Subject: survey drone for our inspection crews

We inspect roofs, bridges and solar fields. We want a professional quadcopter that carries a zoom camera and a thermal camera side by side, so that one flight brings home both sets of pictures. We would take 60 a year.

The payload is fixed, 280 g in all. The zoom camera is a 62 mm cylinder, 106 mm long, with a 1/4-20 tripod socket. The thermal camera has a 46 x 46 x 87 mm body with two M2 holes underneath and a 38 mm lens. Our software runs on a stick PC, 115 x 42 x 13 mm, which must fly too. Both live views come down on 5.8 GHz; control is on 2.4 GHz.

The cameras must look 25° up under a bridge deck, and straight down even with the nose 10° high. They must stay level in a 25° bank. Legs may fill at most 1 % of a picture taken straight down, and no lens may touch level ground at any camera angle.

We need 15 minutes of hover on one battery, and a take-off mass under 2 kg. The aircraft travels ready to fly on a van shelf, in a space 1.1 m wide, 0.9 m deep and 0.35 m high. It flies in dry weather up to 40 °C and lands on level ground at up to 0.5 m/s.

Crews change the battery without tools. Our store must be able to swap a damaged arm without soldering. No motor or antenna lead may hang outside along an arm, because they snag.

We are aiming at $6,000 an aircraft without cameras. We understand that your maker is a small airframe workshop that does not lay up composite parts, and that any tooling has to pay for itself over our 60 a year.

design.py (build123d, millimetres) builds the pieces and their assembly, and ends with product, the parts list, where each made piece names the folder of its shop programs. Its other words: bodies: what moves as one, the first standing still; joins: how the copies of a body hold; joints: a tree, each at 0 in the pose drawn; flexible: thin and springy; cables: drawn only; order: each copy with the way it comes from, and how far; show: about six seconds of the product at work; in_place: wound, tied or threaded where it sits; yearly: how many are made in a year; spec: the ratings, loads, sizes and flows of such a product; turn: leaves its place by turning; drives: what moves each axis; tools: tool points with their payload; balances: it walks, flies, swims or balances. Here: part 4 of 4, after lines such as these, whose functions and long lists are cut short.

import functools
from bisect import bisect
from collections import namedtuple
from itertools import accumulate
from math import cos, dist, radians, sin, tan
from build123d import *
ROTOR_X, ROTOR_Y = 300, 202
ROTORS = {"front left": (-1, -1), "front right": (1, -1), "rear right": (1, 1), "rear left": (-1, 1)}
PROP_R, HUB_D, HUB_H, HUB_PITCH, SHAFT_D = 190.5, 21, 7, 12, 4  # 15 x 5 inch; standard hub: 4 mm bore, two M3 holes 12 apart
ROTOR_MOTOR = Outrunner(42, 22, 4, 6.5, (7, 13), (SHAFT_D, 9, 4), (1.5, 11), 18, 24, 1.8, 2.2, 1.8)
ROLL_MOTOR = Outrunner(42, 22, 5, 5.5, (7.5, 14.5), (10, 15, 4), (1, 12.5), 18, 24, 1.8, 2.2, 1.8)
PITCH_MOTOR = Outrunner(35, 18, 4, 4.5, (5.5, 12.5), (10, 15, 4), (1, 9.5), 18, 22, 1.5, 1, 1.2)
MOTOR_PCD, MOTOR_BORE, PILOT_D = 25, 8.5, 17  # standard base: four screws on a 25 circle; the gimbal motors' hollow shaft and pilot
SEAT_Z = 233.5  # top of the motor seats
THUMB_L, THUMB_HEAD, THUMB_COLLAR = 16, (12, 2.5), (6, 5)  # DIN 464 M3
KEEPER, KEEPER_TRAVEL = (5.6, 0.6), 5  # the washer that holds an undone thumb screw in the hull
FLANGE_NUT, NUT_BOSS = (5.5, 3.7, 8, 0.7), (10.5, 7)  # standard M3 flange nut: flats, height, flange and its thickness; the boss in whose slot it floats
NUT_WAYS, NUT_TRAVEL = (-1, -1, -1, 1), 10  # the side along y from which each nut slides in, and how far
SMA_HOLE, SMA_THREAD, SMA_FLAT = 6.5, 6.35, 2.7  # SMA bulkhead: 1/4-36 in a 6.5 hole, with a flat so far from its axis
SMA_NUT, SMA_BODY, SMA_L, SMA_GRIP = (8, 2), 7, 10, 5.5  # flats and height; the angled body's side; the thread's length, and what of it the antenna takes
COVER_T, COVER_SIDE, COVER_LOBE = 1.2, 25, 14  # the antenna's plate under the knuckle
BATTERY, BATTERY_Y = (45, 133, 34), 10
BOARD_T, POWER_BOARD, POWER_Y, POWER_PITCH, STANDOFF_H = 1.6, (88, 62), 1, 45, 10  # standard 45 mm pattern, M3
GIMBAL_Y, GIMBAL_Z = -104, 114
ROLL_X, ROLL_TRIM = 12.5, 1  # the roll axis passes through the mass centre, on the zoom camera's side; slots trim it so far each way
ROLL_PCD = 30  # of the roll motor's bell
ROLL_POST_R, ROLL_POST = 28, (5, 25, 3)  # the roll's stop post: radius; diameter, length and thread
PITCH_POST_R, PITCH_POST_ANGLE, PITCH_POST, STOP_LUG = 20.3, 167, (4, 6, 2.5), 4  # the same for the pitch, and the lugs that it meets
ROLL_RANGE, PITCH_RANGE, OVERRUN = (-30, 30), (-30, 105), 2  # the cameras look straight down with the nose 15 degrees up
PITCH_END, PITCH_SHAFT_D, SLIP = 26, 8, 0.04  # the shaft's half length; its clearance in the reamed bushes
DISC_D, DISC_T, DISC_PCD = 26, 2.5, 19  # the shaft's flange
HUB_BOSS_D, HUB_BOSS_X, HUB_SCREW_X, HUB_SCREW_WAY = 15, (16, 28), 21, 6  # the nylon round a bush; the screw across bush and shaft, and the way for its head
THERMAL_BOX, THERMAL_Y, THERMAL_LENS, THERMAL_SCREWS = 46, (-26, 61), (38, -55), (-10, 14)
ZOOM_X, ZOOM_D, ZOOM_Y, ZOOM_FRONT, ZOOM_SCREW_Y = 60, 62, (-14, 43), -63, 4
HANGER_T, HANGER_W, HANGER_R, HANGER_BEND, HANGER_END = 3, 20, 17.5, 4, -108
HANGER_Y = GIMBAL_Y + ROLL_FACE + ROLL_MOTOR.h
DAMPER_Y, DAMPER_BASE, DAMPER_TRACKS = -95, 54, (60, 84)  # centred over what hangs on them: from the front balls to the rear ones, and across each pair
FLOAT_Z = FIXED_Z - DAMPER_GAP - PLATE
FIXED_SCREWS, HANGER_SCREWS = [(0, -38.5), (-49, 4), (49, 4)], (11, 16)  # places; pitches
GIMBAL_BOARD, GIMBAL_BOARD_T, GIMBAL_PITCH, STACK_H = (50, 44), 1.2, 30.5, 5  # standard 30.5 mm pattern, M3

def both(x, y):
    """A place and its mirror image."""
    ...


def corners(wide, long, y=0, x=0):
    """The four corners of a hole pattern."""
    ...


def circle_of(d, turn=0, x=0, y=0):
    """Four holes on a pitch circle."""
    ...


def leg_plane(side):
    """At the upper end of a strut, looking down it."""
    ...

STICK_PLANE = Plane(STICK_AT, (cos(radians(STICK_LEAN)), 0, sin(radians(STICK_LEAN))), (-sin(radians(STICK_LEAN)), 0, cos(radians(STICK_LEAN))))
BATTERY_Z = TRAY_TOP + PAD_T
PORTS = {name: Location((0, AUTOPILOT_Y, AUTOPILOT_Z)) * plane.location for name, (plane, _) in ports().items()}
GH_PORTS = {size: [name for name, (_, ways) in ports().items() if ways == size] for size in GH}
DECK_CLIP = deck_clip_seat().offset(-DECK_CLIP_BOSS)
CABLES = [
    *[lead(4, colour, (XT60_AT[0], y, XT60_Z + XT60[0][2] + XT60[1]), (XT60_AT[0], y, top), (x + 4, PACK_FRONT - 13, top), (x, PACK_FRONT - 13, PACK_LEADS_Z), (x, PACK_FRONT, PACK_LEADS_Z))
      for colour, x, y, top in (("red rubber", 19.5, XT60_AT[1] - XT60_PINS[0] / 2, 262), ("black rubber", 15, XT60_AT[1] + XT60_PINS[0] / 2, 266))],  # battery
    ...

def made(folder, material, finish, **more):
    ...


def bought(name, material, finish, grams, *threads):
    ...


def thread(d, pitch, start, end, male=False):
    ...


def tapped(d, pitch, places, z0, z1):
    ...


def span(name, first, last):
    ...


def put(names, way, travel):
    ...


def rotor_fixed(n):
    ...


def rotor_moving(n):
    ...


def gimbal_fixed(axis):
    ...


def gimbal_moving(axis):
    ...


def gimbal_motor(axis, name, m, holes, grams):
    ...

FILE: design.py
def arm_steps(name, n, front, rear):
    """An arm on the bench, in a jig: posts, root and front end are laid in the lower shell with epoxy and the upper one is nested on; the leads are then pulled through on a cord."""
    lower, upper = ("Outer", "Inner") if name == "Left" else ("Inner", "Outer")
    side, k = name.lower(), rear - 2
    return {"group": f"{side} arm", "steps": [
        {"put": [f"{lower} shell-{n}"]},
        put([*span("Knuckle post", 4 * k - 3, 4 * k), f"{name} arm root-1", f"{name} arm tip-1"], UP, 35),
        {"group": f"{side} top", "steps": [{"put": [f"{upper} shell-{n}"]}, put(f"Lead grommet-{k}", DOWN, 20)]},
        put(f"@{side} top", UP, 35),
        put(span("Root sleeve", 4 * n - 3, 4 * n), UP, 30),
        put(f"Motor seat-{front}", UP, 15),
        put(span("Motor sleeve", 4 * front - 3, 4 * front), DOWN, 35),
        *[put(rotor_fixed(m) + rotor_moving(m), UP, 15) for m in (front, rear)],
        {"group": f"{side} socket", "steps": [{"put": [f"Antenna plate-{k}"]}, put(f"Antenna socket-{k}", UP, 15), put(f"Antenna nut-{k}", DOWN, 12)]},
        put(f"@{side} socket", DOWN, 15),
        put(span("Front motor screw", 4 * front - 3, 4 * front) + span("Rear motor screw", 4 * k - 3, 4 * k), DOWN, 40)]}


UP, DOWN, LEFT, RIGHT, FRONT, REAR = (0, 0, 1), (0, 0, -1), (-1, 0, 0), (1, 0, 0), (0, -1, 0), (0, 1, 0)
ALUMINIUM, HARD_ALUMINIUM, SHEET_METAL, LAMINATE = "aluminium 6061-T6", "aluminium 7075-T6", "aluminium 5052-H32", "phenolic laminate"
CARBON, GREEN, BLACK, BLACK_METAL = "#2b2928 paint", "#00b055 paint", "#161618 paint", "black anodised aluminium"
ROTOR_UNIT = "brushless outrunner motor 42 x 22, 470 rpm/V, 14.8 V 250 W"
ROLL_UNIT, PITCH_UNIT = "hollow-shaft brushless gimbal motor 42 x 22, 12 V 12 W", "hollow-shaft brushless gimbal motor 35 x 18, 12 V 10 W"
ANTENNA_UNIT, ZOOM_UNIT, THERMAL_UNIT = "stalk antenna with SMA plug", "lens-style zoom camera 20 megapixels, USB 5 V 2 W", "radiometric thermal camera 640 x 512, USB 5 V 1.5 W"
PROPELLERS = ["Propeller CCW-1", "Propeller CW-1", "Propeller CCW-2", "Propeller CW-2"]
STICK_WAY = tuple(STICK_PLANE.z_dir)
THERMAL, ZOOM = ["Thermal camera-1", "Thermal bezel-1", "Thermal lens-1"], ["Zoom camera-1", "Zoom glass-1"]
SPIN = [f"{name} rotor" for name in ROTORS]
POWER_SOCKETS = [*span("XT30 socket", 1, 4), "Harness socket-1"]
GIMBAL_SOCKETS = ["PH2 socket-1", *span("SH3 socket", 1, 2), "SH4 socket-1", "GH3 socket-1"]
AUTOPILOT_PLUGS = {name: f"{'Signal' if ways == 2 else f'GH{ways}'} plug-{n}" for ways, names in GH_PORTS.items() for n, name in enumerate(names, 1)}

product = {
    "name": "Survey quadcopter with zoom and thermal cameras",
    "yearly": 60,
    "balances": True,
    "pieces": {
        "Hull": made("hull", "PA12", CARBON),
        "Deck": made("deck", "PA12", GREEN),
        "Canopy": made("canopy", "PA12", CARBON),
        "Outer shell": made("outer_shell", SHEET_METAL, CARBON),
        "Inner shell": made("inner_shell", SHEET_METAL, CARBON),
        "Knuckle post": made("knuckle_post", ALUMINIUM, "aluminium"),
        "Antenna plate": made("antenna_plate", ALUMINIUM, BLACK_METAL),
        "Left arm root": made("left_arm_root", "PA12", CARBON),
        "Right arm root": made("right_arm_root", "PA12", CARBON),
        "Left arm tip": made("left_arm_tip", "PA12", GREEN),
        "Right arm tip": made("right_arm_tip", "PA12", GREEN),
        "Root sleeve": made("root_sleeve", ALUMINIUM, "aluminium"),
        "Motor sleeve": made("motor_sleeve", ALUMINIUM, "aluminium"),
        "Floor": made("floor", LAMINATE, "#303030 plastic"),
        "Spar plate": made("spar_plate", LAMINATE, "#303030 plastic"),
        "Motor seat": made("motor_seat", LAMINATE, "#303030 plastic"),
        "Fixed damper plate": made("fixed_plate", LAMINATE, "#303030 plastic"),
        "Floating damper plate": made("floating_plate", ALUMINIUM, BLACK_METAL),
        "Clamp plate": made("clamp_plate", ALUMINIUM, BLACK_METAL),
        "Strut": made("strut", HARD_ALUMINIUM, BLACK_METAL),
        "Left skid": made("left_skid", "PA12", BLACK),
        "Right skid": made("right_skid", "PA12", BLACK),
        "Mast": made("mast", HARD_ALUMINIUM, BLACK_METAL),
        "Puck base": made("puck_base", "PA12", BLACK),
        "Puck cover": made("puck_cover", "PA12", BLACK),
        "Computer seat": made("computer_seat", "PA12", GREEN),
        "End cap": made("end_cap", "PA12", BLACK),
        "Battery tray": made("battery_tray", "PA12", "grey plastic"),
        "Hanger": made("hanger", SHEET_METAL, BLACK_METAL, threads=tapped(3, 0.5, corners(*HANGER_SCREWS, DAMPER_Y - GIMBAL_Y), FLOAT_Z - GIMBAL_Z, FLOAT_Z - GIMBAL_Z - HANGER_T)),
        "Roll link": made("roll_link", ALUMINIUM, GREEN),
        "Pitch shaft": made("pitch_shaft", HARD_ALUMINIUM, "aluminium", threads=[thread(3, 0.5, (0, -PITCH_SHAFT_D / 2, z), (0, PITCH_SHAFT_D / 2, z)) for z in (-HUB_SCREW_X, HUB_SCREW_X)]),
        "Hub bush": made("hub_bush", ALUMINIUM, "aluminium"),
        "Thermal housing": made("thermal_housing", "PA12", BLACK),
        "Zoom housing": made("zoom_housing", "PA12", BLACK),
        "Power board": made("power_board", "FR4", "green"),
        "Gimbal board": made("gimbal_board", "FR4", "green"),
        "Sensor board": made("sensor_board", "FR4", "green"),
        "Rotor motor base": bought(ROTOR_UNIT, ALUMINIUM, BLACK_METAL, 8, *tapped(3, 0.5, circle_of(MOTOR_PCD), 0, ROTOR_MOTOR.base)),
        "Rotor motor stator": bought(ROTOR_UNIT, "electrical steel M270-35A", "steel", 20),
        "Rotor motor winding": bought(ROTOR_UNIT, "copper", "copper", 12),
        "Rotor motor magnet ring": bought(ROTOR_UNIT, "steel", "blackened steel", 16),
        "Rotor motor bell": bought(ROTOR_UNIT, ALUMINIUM, "aluminium", 7, *tapped(3, 0.5, both(HUB_PITCH / 2, 0), ROTOR_MOTOR.h, ROTOR_MOTOR.h - 6)),
        "Rotor motor shaft": bought(ROTOR_UNIT, "hardened shaft steel", "blackened steel", 5),
        "Rotor motor clip": bought(ROTOR_UNIT, "spring steel", "blackened steel", 0.1),
        "Rotor bearing outer": bought(ROTOR_UNIT, "bearing steel 100Cr6", "steel", 0.7),
        "Rotor bearing inner": bought(ROTOR_UNIT, "bearing steel 100Cr6", "steel", 0.3),
        **gimbal_motor("Roll", ROLL_UNIT, ROLL_MOTOR, circle_of(ROLL_PCD, 45), (9, 12, 7, 10, 9)),
        **gimbal_motor("Pitch", PITCH_UNIT, PITCH_MOTOR, circle_of(DISC_PCD), (6, 13, 6, 6, 6)),
        "Propeller CCW": bought("carbon propeller 15 x 5 inch, anticlockwise", "carbon fibre", "#353230 plastic", 17.5),
        "Propeller CW": bought("carbon propeller 15 x 5 inch, clockwise", "carbon fibre", "#353230 plastic", 17.5),
        "Speed controller": bought("brushless speed controller 30 A, 4S, sleeved", "FR4", "#20242c plastic", 11),
        "Battery": bought("lithium-polymer pack 4S 14.8 V 5200 mAh 30C with protection board, thermistor and balance lead", "lithium polymer", "#2a4f9a plastic", 450),
        "Battery strap": {**bought("hook-and-loop battery strap 20 mm", "fabric", "#b02020 plastic", 2.5), "flexible": True},
        "Autopilot": bought("open-source autopilot with gyroscopes, accelerometers and barometer, 5 V 1.5 W", "ABS", "#d8d8d8 plastic", 16),
        "Battery pad": bought("self-adhesive foam battery pad 1 mm", "foam", "black rubber", 1.2),
        "Spine pad": bought("self-adhesive foam strip 10 x 1, cut to length", "foam", "black rubber", 0.2),
        "End pad": bought("self-adhesive foam pad 8 x 30 x 1", "foam", "black rubber", 0.05),
        "Deck clip": bought("screw-mount cable clip for 3 mm", "PA6", "white plastic", 0.2),
        "Cable bush": bought("nylon cable bush 10 x 8.6 x 4", "PA6", "white plastic", 0.1),
        "Edge grommet": bought("nylon grommet edging, cut to length", "PA6", "white plastic", 0.1),
        "Lead grommet": bought("nylon grommet edging for thin sheet, 70 long", "PA6", "white plastic", 0.1),
        "Cable clip": bought("self-adhesive cable clip for 2 mm", "PA6", "white plastic", 0.1),
        "Gel pad": bought("self-adhesive gel pad 8 x 8 x 3", "foam", "#4a90d0 rubber", 0.2),
        "Radio receiver": bought("2.4 GHz spread-spectrum receiver with MMCX jack, 5 V 0.5 W", "ABS", "black plastic", 7),
        "Video transmitter": bought("5.8 GHz HD video transmitter with MMCX jack and fan socket, 12 V 4 W", "aluminium", "#b02020 paint", 16),
        "Fan": bought("axial fan 30 x 30 x 7, 12 V 0.6 W", "PBT-GF30", "black plastic", 6),
        "USB hub": bought("self-powered USB 2.0 hub board with three 0.5 A ports, 5 V 0.3 W, sleeved", "FR4", "#20242c plastic", 3),
        "Satellite receiver": bought("GNSS receiver module with compass, 5 V 0.3 W", "FR4", "#c8b490 plastic", 16),
        "Stick computer": bought("stick PC 115 x 42 x 13, 5 V 8 W", "ABS", "#101012 plastic", 54),
        "Arming switch": bought("lit push button switch M8 x 0.75", "brass", "red plastic", 3, thread(8, 0.75, (0, 0, 0), (0, 0, -10), True)),
        "Switch nut": bought("panel nut M8 x 0.75, 10 across flats", "brass", "steel", 0.6, thread(8, 0.75, (0, 0, 0), (0, 0, 2))),
        "Antenna socket": bought("angled SMA bulkhead socket with a flat", "brass", "brass", 3.5, thread(SMA_THREAD, 0.706, (0, 0, -COVER_T), (0, 0, -SMA_L), True)),
        "Antenna nut": bought("SMA panel nut 1/4-36", "brass", "brass", 0.4, thread(SMA_THREAD, 0.706, (0, 0, 0), (0, 0, SMA_NUT[1]))),
        "Antenna plug": bought("angled MMCX cable plug", "brass", "brass", 0.6),
        "Antenna boot": bought(ANTENNA_UNIT, "ABS", "#00a050 plastic", 2, thread(SMA_THREAD, 0.706, (0, 0, 0), (0, 0, -SMA_GRIP))),
        "Antenna stalk": bought(ANTENNA_UNIT, "copper", "#d8d8d4 plastic", 1.5),
        "Antenna cap": bought(ANTENNA_UNIT, "ABS", "#00a050 plastic", 1.5),
        "Zoom camera": bought(ZOOM_UNIT, "PC", "#121214 plastic", 179, thread(6.35, 1.27, (0, ZOOM_SCREW_Y, ZOOM_D / 2), (0, ZOOM_SCREW_Y, ZOOM_D / 2 - 7))),
        "Zoom glass": bought(ZOOM_UNIT, "glass", "#1c2a2c plastic", 1),
        "Thermal camera": bought(THERMAL_UNIT, "aluminium", "#14141c paint", 95, *tapped(2, 0.4, [(0, y) for y in THERMAL_SCREWS], -THERMAL_BOX / 2, 4 - THERMAL_BOX / 2)),
        "Thermal bezel": bought(THERMAL_UNIT, "aluminium", "aluminium", 2),
        "Thermal lens": bought(THERMAL_UNIT, "glass", "#141a30 plastic", 3),
        "Damper ball": bought("silicone gimbal damper ball 13 x 12, firm grade, 2.6 N/mm", "silicone", "#3a78c8 rubber", 1),
        "Foot": bought("self-adhesive polyurethane foam pad 12 x 18 x 12", "foam", "black rubber", 0.4),
        "XT60 socket": bought("XT60 cable socket 60 A", "PA6", "yellow plastic", 3.5),
        "XT60 plug": bought("XT60 cable plug 60 A", "PA6", "yellow plastic", 3.5),
        "XT30 socket": bought("XT30 board connector 30 A", "PA6", "yellow plastic", 1),
        "XT30 plug": bought("XT30 cable plug 30 A", "PA6", "yellow plastic", 1),
        "MR30 socket": bought("MR30 board connector, 3 ways, 30 A peak", "PA6", "yellow plastic", 1),
        "MR30 plug": bought("MR30 cable plug, 3 ways, 30 A peak", "PA6", "yellow plastic", 1),
        "PH2 socket": bought("JST PH header, 2 ways", "PA6", "white plastic", 0.2),
        "PH2 plug": bought("JST PH plug, 2 ways", "PA6", "white plastic", 0.1),
        "Harness socket": bought("Molex Micro-Fit 3.0 header, 2 x 6 ways, 5 A", "PA6", "black plastic", 1.9),
        "Harness plug": bought("Molex Micro-Fit 3.0 latching cable plug, 2 x 6 ways, 5 A", "PA6", "black plastic", 2.4),
        "Supply plug": bought("JST GH plug, 2 ways, 1 A", "PA6", "white plastic", 0.1),
        "Signal plug": bought("JST GH plug, 2 ways", "PA6", "white plastic", 0.1),
        **{f"{family}{ways} plug": bought(f"JST {family} plug, {ways} ways", "PA6", "white plastic", 0.1) for family in ("GH", "SH") for ways in (3, 4, 6)},
        **{f"{family}{ways} socket": bought(f"JST {family} header, {ways} ways", "PA6", "white plastic", 0.1) for family, ways in (("GH", 3), ("SH", 3), ("SH", 4))},
        "Micro-USB plug": bought("angled micro-USB cable plug", "PVC", "black plastic", 1),
        "USB-A plug": bought("angled USB-A cable plug", "PVC", "black plastic", 3),
        "Micro-HDMI plug": bought("angled micro-HDMI cable plug", "PVC", "black plastic", 1),
        "HDMI socket": bought("HDMI cable socket", "PVC", "black plastic", 3),
        "Standoff": bought("aluminium hexagon standoff M3 x 10", "aluminium", BLACK_METAL, 0.5, thread(3, 0.5, (0, 0, 0), (0, 0, STANDOFF_H))),
        "Stack standoff": bought("nylon hexagon standoff M3 x 5", "PA6", "black plastic", 0.1, thread(3, 0.5, (0, 0, 0), (0, 0, STACK_H))),
        "Board nut": bought("nylon nut M3", "PA6", "black plastic", 0.05, thread(3, 0.5, (0, 0, 0), (0, 0, 2.4))),
        "Board stud": bought("nylon pan screw M3 x 12", "PA6", "black plastic", 0.14, thread(3, 0.5, (0, 0, 0), (0, 0, -12), True)),
        "Board screw": bought("nylon pan screw M3 x 6", "PA6", "black plastic", 0.1, thread(3, 0.5, (0, 0, 0), (0, 0, -6), True)),
        "Tray screw": bought("nylon countersunk screw M3 x 8", "PA6", "black plastic", 0.08, thread(3, 0.5, (0, 0, -1.5), (0, 0, -8), True)),
        "Root spacer": bought("aluminium spacer 6 x 3.2 x 2", "aluminium", "aluminium", 0.1),
        "Root nut": bought("flange nut M3, class 8", "steel", "zinc steel", 0.6, thread(3, 0.5, (0, 0, 0), (0, 0, FLANGE_NUT[1]))),
        "Roll stop post": bought("round aluminium standoff 5 x 25, M3", "aluminium", BLACK_METAL, 0.9, thread(3, 0.5, (0, 0, 0), (0, 0, ROLL_POST[1]))),
        "Pitch stop post": bought("round steel standoff 4 x 6, M2.5", "stainless steel 304", "steel", 0.4, thread(2.5, 0.45, (0, 0, 0), (0, 0, PITCH_POST[1]))),
        "Safety tie": bought("nylon cable tie 2.5 x 150", "PA6", "black plastic", 0.4),
        "Thumb screw": bought("high knurled thumb screw DIN 464 M3 x 16 with nylon patch", "aluminium", BLACK_METAL, 1.4, thread(3, 0.5, (0, 0, 0), (0, 0, -THUMB_L), True)),
        "Retaining washer": bought("nylon screw-retaining washer M3", "PA6", "white plastic", 0.02, thread(3, 0.5, (0, 0, 0), (0, 0, KEEPER[1]))),
        "Tripod screw": bought("tripod screw 1/4-20 x 8", "stainless steel 304", "steel", 3, thread(6.35, 1.27, (0, 0, 0), (0, 0, -8), True)),
        # Every steel screw that goes into metal is set with medium threadlocker; the root bolts take 0.8 N m, which gives 1.3 kN
        **{name: {"bought": size} for name, size in {
            "Root bolt": "ISO7380 M3x35", "Plate screw": "ISO7380 M3x6", "Deck screw": "ISO7380 M3x8", "Front motor screw": "ISO7380 M3x8", "Rear motor screw": "ISO7380 M3x30",
            "Propeller screw": "ISO7380 M3x14", "Hanger screw": "ISO7380 M3x5", "Roll screw": "ISO7380 M2.5x8", "Pitch screw": "ISO7380 M2.5x6",
            "Sensor screw": "ISO4762 M2x4", "Camera screw": "ISO4762 M2x6", "Seat bolt": "ISO7380 M3x8", "Puck screw": "TAPPING 2.2x9.5", "End screw": "TAPPING 2.2x9.5",
            "Hull insert": "INSERT M3x4", "Cover insert": "INSERT M3x4", "Seat insert": "INSERT M3x4", "Sensor insert": "INSERT M2x3",
            "Roll stop screw": "ISO7380 M3x8", "Pitch stop screw": "ISO7380 M2.5x6", "Hub screw": "ISO4762 M3x8", "Leg screw": "ISO7380 M2.5x16", "Leg nut": "ISO4032 M2.5",
            "Fan screw": "TAPPING 2.2x13", **dict.fromkeys(("Clip screw", "Seat screw", "Tower screw", "Transmitter screw"), "TAPPING 2.2x6.5")}.items()},
    },
    "bodies": {
        "airframe": ["Hull-1"],
        **{name: [*rotor_moving(n), PROPELLERS[n - 1], f"Clamp plate-{n}", *span("Propeller screw", 2 * n - 1, 2 * n)] for n, name in enumerate(SPIN, 1)},
        "roll link": ["Roll link-1", "Cable bush-1", "Edge grommet-1", *gimbal_moving("Roll"), *span("Roll screw", 5, 7), "Roll stop post-1", "Roll stop screw-1",
                      "Pitch stop post-1", "Pitch stop screw-1", *gimbal_fixed("Pitch"), *span("Pitch screw", 1, 4)],
        "cradle": ["Pitch shaft-1", *gimbal_moving("Pitch"), *span("Pitch screw", 5, 8), "Thermal housing-1", "Zoom housing-1", *span("Hub bush", 1, 2), *span("Hub screw", 1, 2), *span("Micro-USB plug", 2, 3),
                   "Sensor board-1", "Cable clip-1", *span("Sensor insert", 1, 2), *span("Sensor screw", 1, 2), *THERMAL, *span("Camera screw", 1, 2), *ZOOM, "Tripod screw-1"],
    },
    "joins": [
        # Toughened, gap-filling epoxy; nylon faces are blasted and primed first, aluminium ones abraded and degreased
        *[[f"Inner shell-{n}", f"Outer shell-{n}", "glue"] for n in (1, 2)],
        *[[c, f"{half} shell-{n}", "glue"] for name, n in (("Left", 1), ("Right", 2)) for half in ("Outer", "Inner")
          for c in (f"{name} arm root-1", f"{name} arm tip-1", *span("Knuckle post", 9 - 4 * n, 12 - 4 * n))],
        *[[c, host, "glue"] for host, names in (
            ("Left arm root-1", span("Root sleeve", 1, 4)), ("Right arm root-1", span("Root sleeve", 5, 8)),
            ("Left arm tip-1", ["Motor seat-1", *span("Motor sleeve", 1, 4)]), ("Right arm tip-1", ["Motor seat-2", *span("Motor sleeve", 5, 8)]),
            ("Mast-1", ["Deck-1", "Puck base-1"]), ("Roll link-1", ["Edge grommet-1", "Cable bush-1"]), ("Thermal housing-1", ["Hub bush-1"]), ("Zoom housing-1", ["Hub bush-2"]),
            ("Outer shell-2", ["Lead grommet-1"]), ("Inner shell-1", ["Lead grommet-2"]), ("Battery tray-1", ["XT60 socket-1"]),
            ("Zoom camera-1", ZOOM[1:]), ("Thermal camera-1", THERMAL[1:])) for c in names],
        # These sit on double-sided tape or their own adhesive, and peel off to be changed
        *[[c, host, "glue"] for host, names in (
            ("Floor-1", [*span("Speed controller", 1, 4), "Radio receiver-1", "USB hub-1"]), ("Puck base-1", ["Satellite receiver-1"]), ("Battery tray-1", ["Battery pad-1"]),
            ("Thermal housing-1", ["Cable clip-1"]), ("Spar plate-2", span("Gel pad", 1, 4)), ("Autopilot-1", span("Gel pad", 1, 4)),
            ("Computer seat-1", ["Spine pad-1"]), ("End cap-1", ["End pad-1"]), ("Left skid-1", span("Foot", 1, 3)), ("Right skid-1", span("Foot", 4, 6))) for c in names],
        # The knurled inserts are melted in with a hot tip
        *[[c, host, "press"] for host, names in (
            ("Hull-1", span("Hull insert", 1, 9) + span("Seat insert", 1, 2)), ("Deck-1", span("Cover insert", 1, 2)), ("Canopy-1", span("Cover insert", 3, 4)),
            ("Thermal housing-1", span("Sensor insert", 1, 2))) for c in names],
        # The balls are buttoned in
        *[[c, plate, "snap"] for plate in ("Fixed damper plate-1", "Floating damper plate-1") for c in span("Damper ball", 1, 4)],
        ["Safety tie-1", "Fixed damper plate-1", "linked"],
        *[[c, host, "solder"] for host, names in (("Power board-1", POWER_SOCKETS), ("Gimbal board-1", GIMBAL_SOCKETS)) for c in names],
        *[[f"MR30 socket-{n}", f"Speed controller-{n}", "solder"] for n in range(1, 5)],
        # Plugs hold by their sprung contacts and latches, and are pulled by hand
        *[[f"{kind} plug-{n}", f"{kind} socket-{n}", "press"] for kind, count in (("XT60", 1), ("XT30", 4), ("MR30", 4), ("PH2", 1), ("Harness", 1), ("SH3", 2), ("SH4", 1))
          for n in range(1, count + 1)],

        *[[c, host, "press"] for host, names in (
            ("Autopilot-1", AUTOPILOT_PLUGS.values()), ("GH3 socket-1", ["GH3 plug-4"]), ("USB hub-1", [*span("SH4 plug", 2, 5), "Supply plug-3"]), ("Satellite receiver-1", ["SH6 plug-1"]),
            ("Stick computer-1", ["Micro-USB plug-1", "USB-A plug-1", "HDMI socket-1"]), ("Video transmitter-1", ["Micro-HDMI plug-1", "Antenna plug-1", *span("Supply plug", 1, 2)]),
            ("Radio receiver-1", ["Antenna plug-2"]), ("Thermal camera-1", ["Micro-USB plug-2"]), ("Zoom camera-1", ["Micro-USB plug-3"])) for c in names],
        # The straps close by hook and loop
        *[[c, "Battery-1", "tie"] for c in span("Battery strap", 1, 2)],
    ],
    "joints": [
        *[{"name": name, "type": "hinge", "on": "airframe", "moves": name, "at": [sx * ROTOR_X, sy * ROTOR_Y, SEAT_Z + 10], "axis": [0, 0, sx * sy]} for name, (sx, sy) in zip(SPIN, ROTORS.values())],
        {"name": "roll", "type": "hinge", "on": "airframe", "moves": "roll link", "at": [ROLL_X, HANGER_Y - ROLL_MOTOR.h / 2, GIMBAL_Z], "axis": [0, 1, 0], "range": list(ROLL_RANGE)},
        {"name": "pitch", "type": "hinge", "on": "roll link", "moves": "cradle", "at": [0, GIMBAL_Y, GIMBAL_Z], "axis": [1, 0, 0], "range": list(PITCH_RANGE)},
    ],
    "drives": [
        # 470 rpm/V gives 0.02 N m an ampere: 0.15 N m at 7.5 A, 0.3 N m at 15 A, and 5,000 rpm under load
        # Hover at 2.3 kg, with the wires, takes 5.6 N a rotor: 25 W ideal, 42 W at the shaft with a figure of merit of 0.6, which is 0.12 N m at 3,300 rpm
        *[{"joint": name, "by": [f"Rotor motor base-{n}", f"Rotor motor bell-{n}"], "rated": 0.15, "peak": 0.3, "speed": 30000, "brake": False} for n, name in enumerate(SPIN, 1)],
        {"joint": "roll", "by": ["Roll motor base-1", "Roll motor bell-1"], "rated": 0.12, "peak": 0.2, "speed": 100, "brake": False},
        {"joint": "pitch", "by": ["Pitch motor base-1", "Pitch motor bell-1"], "rated": 0.08, "peak": 0.15, "speed": 100, "brake": False},
    ],
    "tools": [{"on": "Pitch shaft-1", "at": [ROLL_X, GIMBAL_Y, GIMBAL_Z], "payload_kg": 0.28}],  # the two cameras, where the gimbal's axes cross
    "cables": CABLES,
    "order": [
        {"put": ["Hull-1"]},
        put(span("Hull insert", 1, 9), UP, 6),
        put(span("Seat insert", 1, 2), STICK_WAY, 6),
        *[{"put": [f"Root nut-{n}" for n, side in enumerate(2 * NUT_WAYS, 1) if side == way], "path": [[0, way * NUT_TRAVEL, 0], [0, 0, 12], [0, -25, 0], [0, 0, 45]]} for way in (-1, 1)],
        put(span("Root spacer", 1, 8), UP, 6),
        put("Arming switch-1", REAR, 20),
        {"put": ["Switch nut-1"], "path": [[0, -14, 0], [0, -10, 45]]},
        put("Fan-1", UP, 40),
        put(span("Fan screw", 1, 2), UP, 20),
        put("Video transmitter-1", UP, 20),
        put(span("Transmitter screw", 1, 2), UP, 20),
        put("Supply plug-1", LEFT, 6),
        put("Supply plug-2", RIGHT, 6),
        put(span("Retaining washer", 1, 2), UP, 10),
        {"put": ["Spar plate-1"], "path": [[0, 0, 10], [0, -60, 5], [0, 0, 50]]},
        arm_steps("Left", 1, 1, 4),
        arm_steps("Right", 2, 2, 3),
        put("@right arm", RIGHT, 90),
        put("@left arm", LEFT, 100),
        {"put": ["Spar plate-2"], "path": [[0, -30, 2], [0, 0, 30]]},
        put(span("Root bolt", 1, 8), UP, 55),
        put(span("Gel pad", 1, 4), UP, 20),
        put("Autopilot-1", UP, 20),
        *[put(c, Plane(PORTS[name]).z_dir, 6) for name, c in AUTOPILOT_PLUGS.items() if name != "satellite"],
        {"group": "seat", "steps": [
            {"put": ["Computer seat-1"]},
            {"put": ["HDMI socket-1"], "path": [[round(v, 2) for v in way] for way in (STICK_PLANE.z_dir * 42, STICK_PLANE.x_dir * 30)]},
            put("Seat screw-1", STICK_PLANE.x_dir, 12),
            put("Spine pad-1", STICK_WAY, 115)]},
        put("@seat", STICK_WAY, 30),
        put(span("Seat bolt", 1, 2), STICK_WAY, 30),
        put(["Micro-HDMI plug-1", "Antenna plug-1"], FRONT, 8),
        put("Stick computer-1", STICK_WAY, 125),
        {"group": "cap", "steps": [{"put": ["End cap-1"]}, put("End pad-1", -STICK_PLANE.z_dir, 8)]},
        put("@cap", STICK_WAY, 10),
        put("End screw-1", STICK_WAY, 15),
        put(["Micro-USB plug-1", "USB-A plug-1"], REAR, 12),
        {"group": "dampers", "steps": [
            {"put": ["Fixed damper plate-1"]},
            put(span("Board stud", 1, 4), DOWN, 15),
            put(span("Stack standoff", 1, 4), UP, 15),
            put(span("Damper ball", 1, 4), DOWN, 10),
            put("Floating damper plate-1", DOWN, 10)]},
        put("@dampers", UP, 40),
        put(span("Plate screw", 5, 7), UP, 20),
        {"group": "thermal", "steps": [
            {"put": ["Thermal housing-1"]},
            put("Hub bush-1", RIGHT, 20),
            put(span("Sensor insert", 1, 2), RIGHT, 15),
            put("Sensor board-1", RIGHT, 15),
            put(span("Sensor screw", 1, 2), RIGHT, 15),
            put("Cable clip-1", RIGHT, 10),
            put(THERMAL, FRONT, 95),
            put(span("Camera screw", 1, 2), DOWN, 22),
            put("Micro-USB plug-2", RIGHT, 12)]},
        {"group": "zoom", "steps": [{"put": ["Zoom housing-1"]}, put("Hub bush-2", LEFT, 20), put(ZOOM, REAR, 115), put("Tripod screw-1", UP, 15), put("Micro-USB plug-3", LEFT, 12)]},
        {"group": "gimbal", "steps": [
            {"put": ["Roll link-1"]},
            put("Cable bush-1", REAR, 10),
            put("Edge grommet-1", LEFT, 10),
            put("Roll stop post-1", REAR, 10),
            put("Roll stop screw-1", FRONT, 12),
            put("Pitch stop post-1", LEFT, 10),
            put("Pitch stop screw-1", RIGHT, 22),
            put(gimbal_fixed("Roll") + gimbal_moving("Roll"), REAR, 35),
            put(span("Roll screw", 5, 7), FRONT, 12),
            put(gimbal_fixed("Pitch") + gimbal_moving("Pitch"), RIGHT, 30),
            put(span("Pitch screw", 1, 4), LEFT, 12),
            put("Pitch shaft-1", RIGHT, 50),
            put(span("Pitch screw", 5, 8), RIGHT, 22),
            put("Hanger-1", REAR, 20),
            put(span("Roll screw", 1, 4), REAR, 12),
            put("@thermal", LEFT, 25),
            put("@zoom", RIGHT, 25),
            put(span("Hub screw", 1, 2), DOWN, 35)]},
        put("@gimbal", DOWN, 55),
        put(span("Hanger screw", 1, 4), UP, 30),
        {"put": ["Safety tie-1"], "in_place": "threaded"},
        {"group": "gimbal board", "steps": [{"put": ["Gimbal board-1"]}, put(GIMBAL_SOCKETS, UP, 10)]},
        put("@gimbal board", UP, 20),
        put(span("Board nut", 1, 4), UP, 15),
        put(["PH2 plug-1", *span("SH3 plug", 1, 2), "SH4 plug-1", "GH3 plug-4"], UP, 10),
        {"group": "power board", "steps": [{"put": ["Power board-1"]}, put(POWER_SOCKETS, UP, 10)]},
        *[{"group": f"controller {n}", "steps": [{"put": [f"Speed controller-{n}"]}, put(f"MR30 socket-{n}", REAR, 10)]} for n in range(1, 5)],
        {"group": "floor", "steps": [
            {"put": ["Floor-1"]},
            put("Battery tray-1", UP, 15),
            put(span("Standoff", 1, 4), DOWN, 10),
            put(span("Tray screw", 1, 4), UP, 15),
            put("Tower screw-1", DOWN, 10),
            put("XT60 socket-1", UP, 15),
            put("Battery pad-1", UP, 15),
            put("@power board", DOWN, 20),
            put(span("Board screw", 1, 4), DOWN, 10),
            *[put(f"@controller {n}", UP, 15) for n in range(1, 5)],
            put(["Radio receiver-1", "USB hub-1"], UP, 15),
            put(span("XT30 plug", 1, 4), UP, 25)]},
        {"put": ["@floor"], "path": [[0, 0, 32], [0, -10, 0], [0, 0, 50]]},
        put(span("Plate screw", 1, 4), UP, 50),
        {"put": span("MR30 plug", 1, 4), "path": [[0, 8, 0], [0, 0, 12], [0, -30, 15], [0, 0, 30]]},
        put([*span("SH4 plug", 2, 5), "Supply plug-3", "Antenna plug-2", "Harness plug-1"], UP, 20),
        *[step for name, n, side in (("Left", 1, -1), ("Right", 2, 1)) for step in (
            {"group": f"leg {n}", "steps": [{"put": [f"{name} skid-1"]}, put(span("Foot", 3 * n - 2, 3 * n), DOWN, 10), put(f"Strut-{n}", -leg_plane(side).z_dir, 30),
                                            put(f"Leg screw-{n + 2}", FRONT, 20), put(f"Leg nut-{n + 2}", REAR, 8)]},
            put(f"@leg {n}", leg_plane(side).z_dir, 35))],
        put(span("Leg screw", 1, 2), FRONT, 20),
        put(span("Leg nut", 1, 2), REAR, 8),
        {"group": "puck", "steps": [{"put": ["Puck base-1"]}, put("Satellite receiver-1", UP, 15), put("SH6 plug-1", DOWN, 20), put("Puck cover-1", UP, 15), put(span("Puck screw", 1, 2), DOWN, 15)]},
        {"group": "deck", "steps": [{"put": ["Deck-1"]}, put(span("Cover insert", 1, 2), DOWN, 10), put("Deck clip-1", DOWN, 10), put("Clip screw-1", DECK_CLIP.z_dir, 10),
                                    put("Mast-1", UP, 15), put("@puck", UP, 15)]},
        put("@deck", UP, 60),
        put(span("Deck screw", 1, 2), UP, 40),
        put(span("Deck screw", 3, 4), DOWN, 70),
        {"put": [AUTOPILOT_PLUGS["satellite"]], "path": [[0, 0, 6], [0, -45, 0], [0, 0, 40]]},
        {"put": ["Battery-1"], "turn": {"at": [0, BATTERY_Y + BATTERY[1] / 2, BATTERY_Z + BATTERY[2]], "axis": [1, 0, 0], "angle": -25}, "path": [[0, -45, 21], [0, 0, 60]]},
        {"put": span("Battery strap", 1, 2), "in_place": "threaded"},
        put("XT60 plug-1", UP, 30),
        put(span("Antenna boot", 1, 1) + ["Antenna stalk-1", "Antenna cap-1"], DOWN, 12),
        put(span("Antenna boot", 2, 2) + ["Antenna stalk-2", "Antenna cap-2"], DOWN, 12),
        put(PROPELLERS, UP, 35),
        put(span("Clamp plate", 1, 4), UP, 30),
        put(span("Propeller screw", 1, 8), UP, 35),
        {"group": "canopy", "steps": [{"put": ["Canopy-1"]}, put(span("Cover insert", 3, 4), DOWN, 10)]},
        {"put": ["@canopy"], "path": [[0, -12, 2.4], [0, -10, 80]]},
        put(span("Thumb screw", 1, 2), DOWN, 28),
    ],
    "show": [
        {"move": {**dict.fromkeys(SPIN, 540)}, "seconds": 0.8},
        {"move": {**dict.fromkeys(SPIN, 1350), "roll": 25}, "seconds": 0.7, "steady": True},
        {"move": {**dict.fromkeys(SPIN, 2520), "roll": -25}, "seconds": 1, "steady": True},
        {"move": {**dict.fromkeys(SPIN, 3330), "roll": 0, "pitch": -30}, "seconds": 0.7, "steady": True},
        {"move": {**dict.fromkeys(SPIN, 4680), "roll": 10, "pitch": 90}, "seconds": 1.2, "steady": True},
        {"move": {**dict.fromkeys(SPIN, 5490), "roll": -10, "pitch": 100}, "seconds": 0.7, "steady": True},
        {"move": {**dict.fromkeys(SPIN, 6300), "roll": 0, "pitch": 0}, "seconds": 1},
    ],
    "spec": {
        "grams": 2300,
        "volts": 14.8,
        "watts": 250,  # in hover: four rotors at 42 W and 75 %, and 25 W of electronics
        "run_hours": 0.26,
        "loads": [{"on": f"Rotor motor base-{n}", "newtons": 12, "way": [0, 0, 1]} for n in range(1, 5)],  # full thrust
    },
}
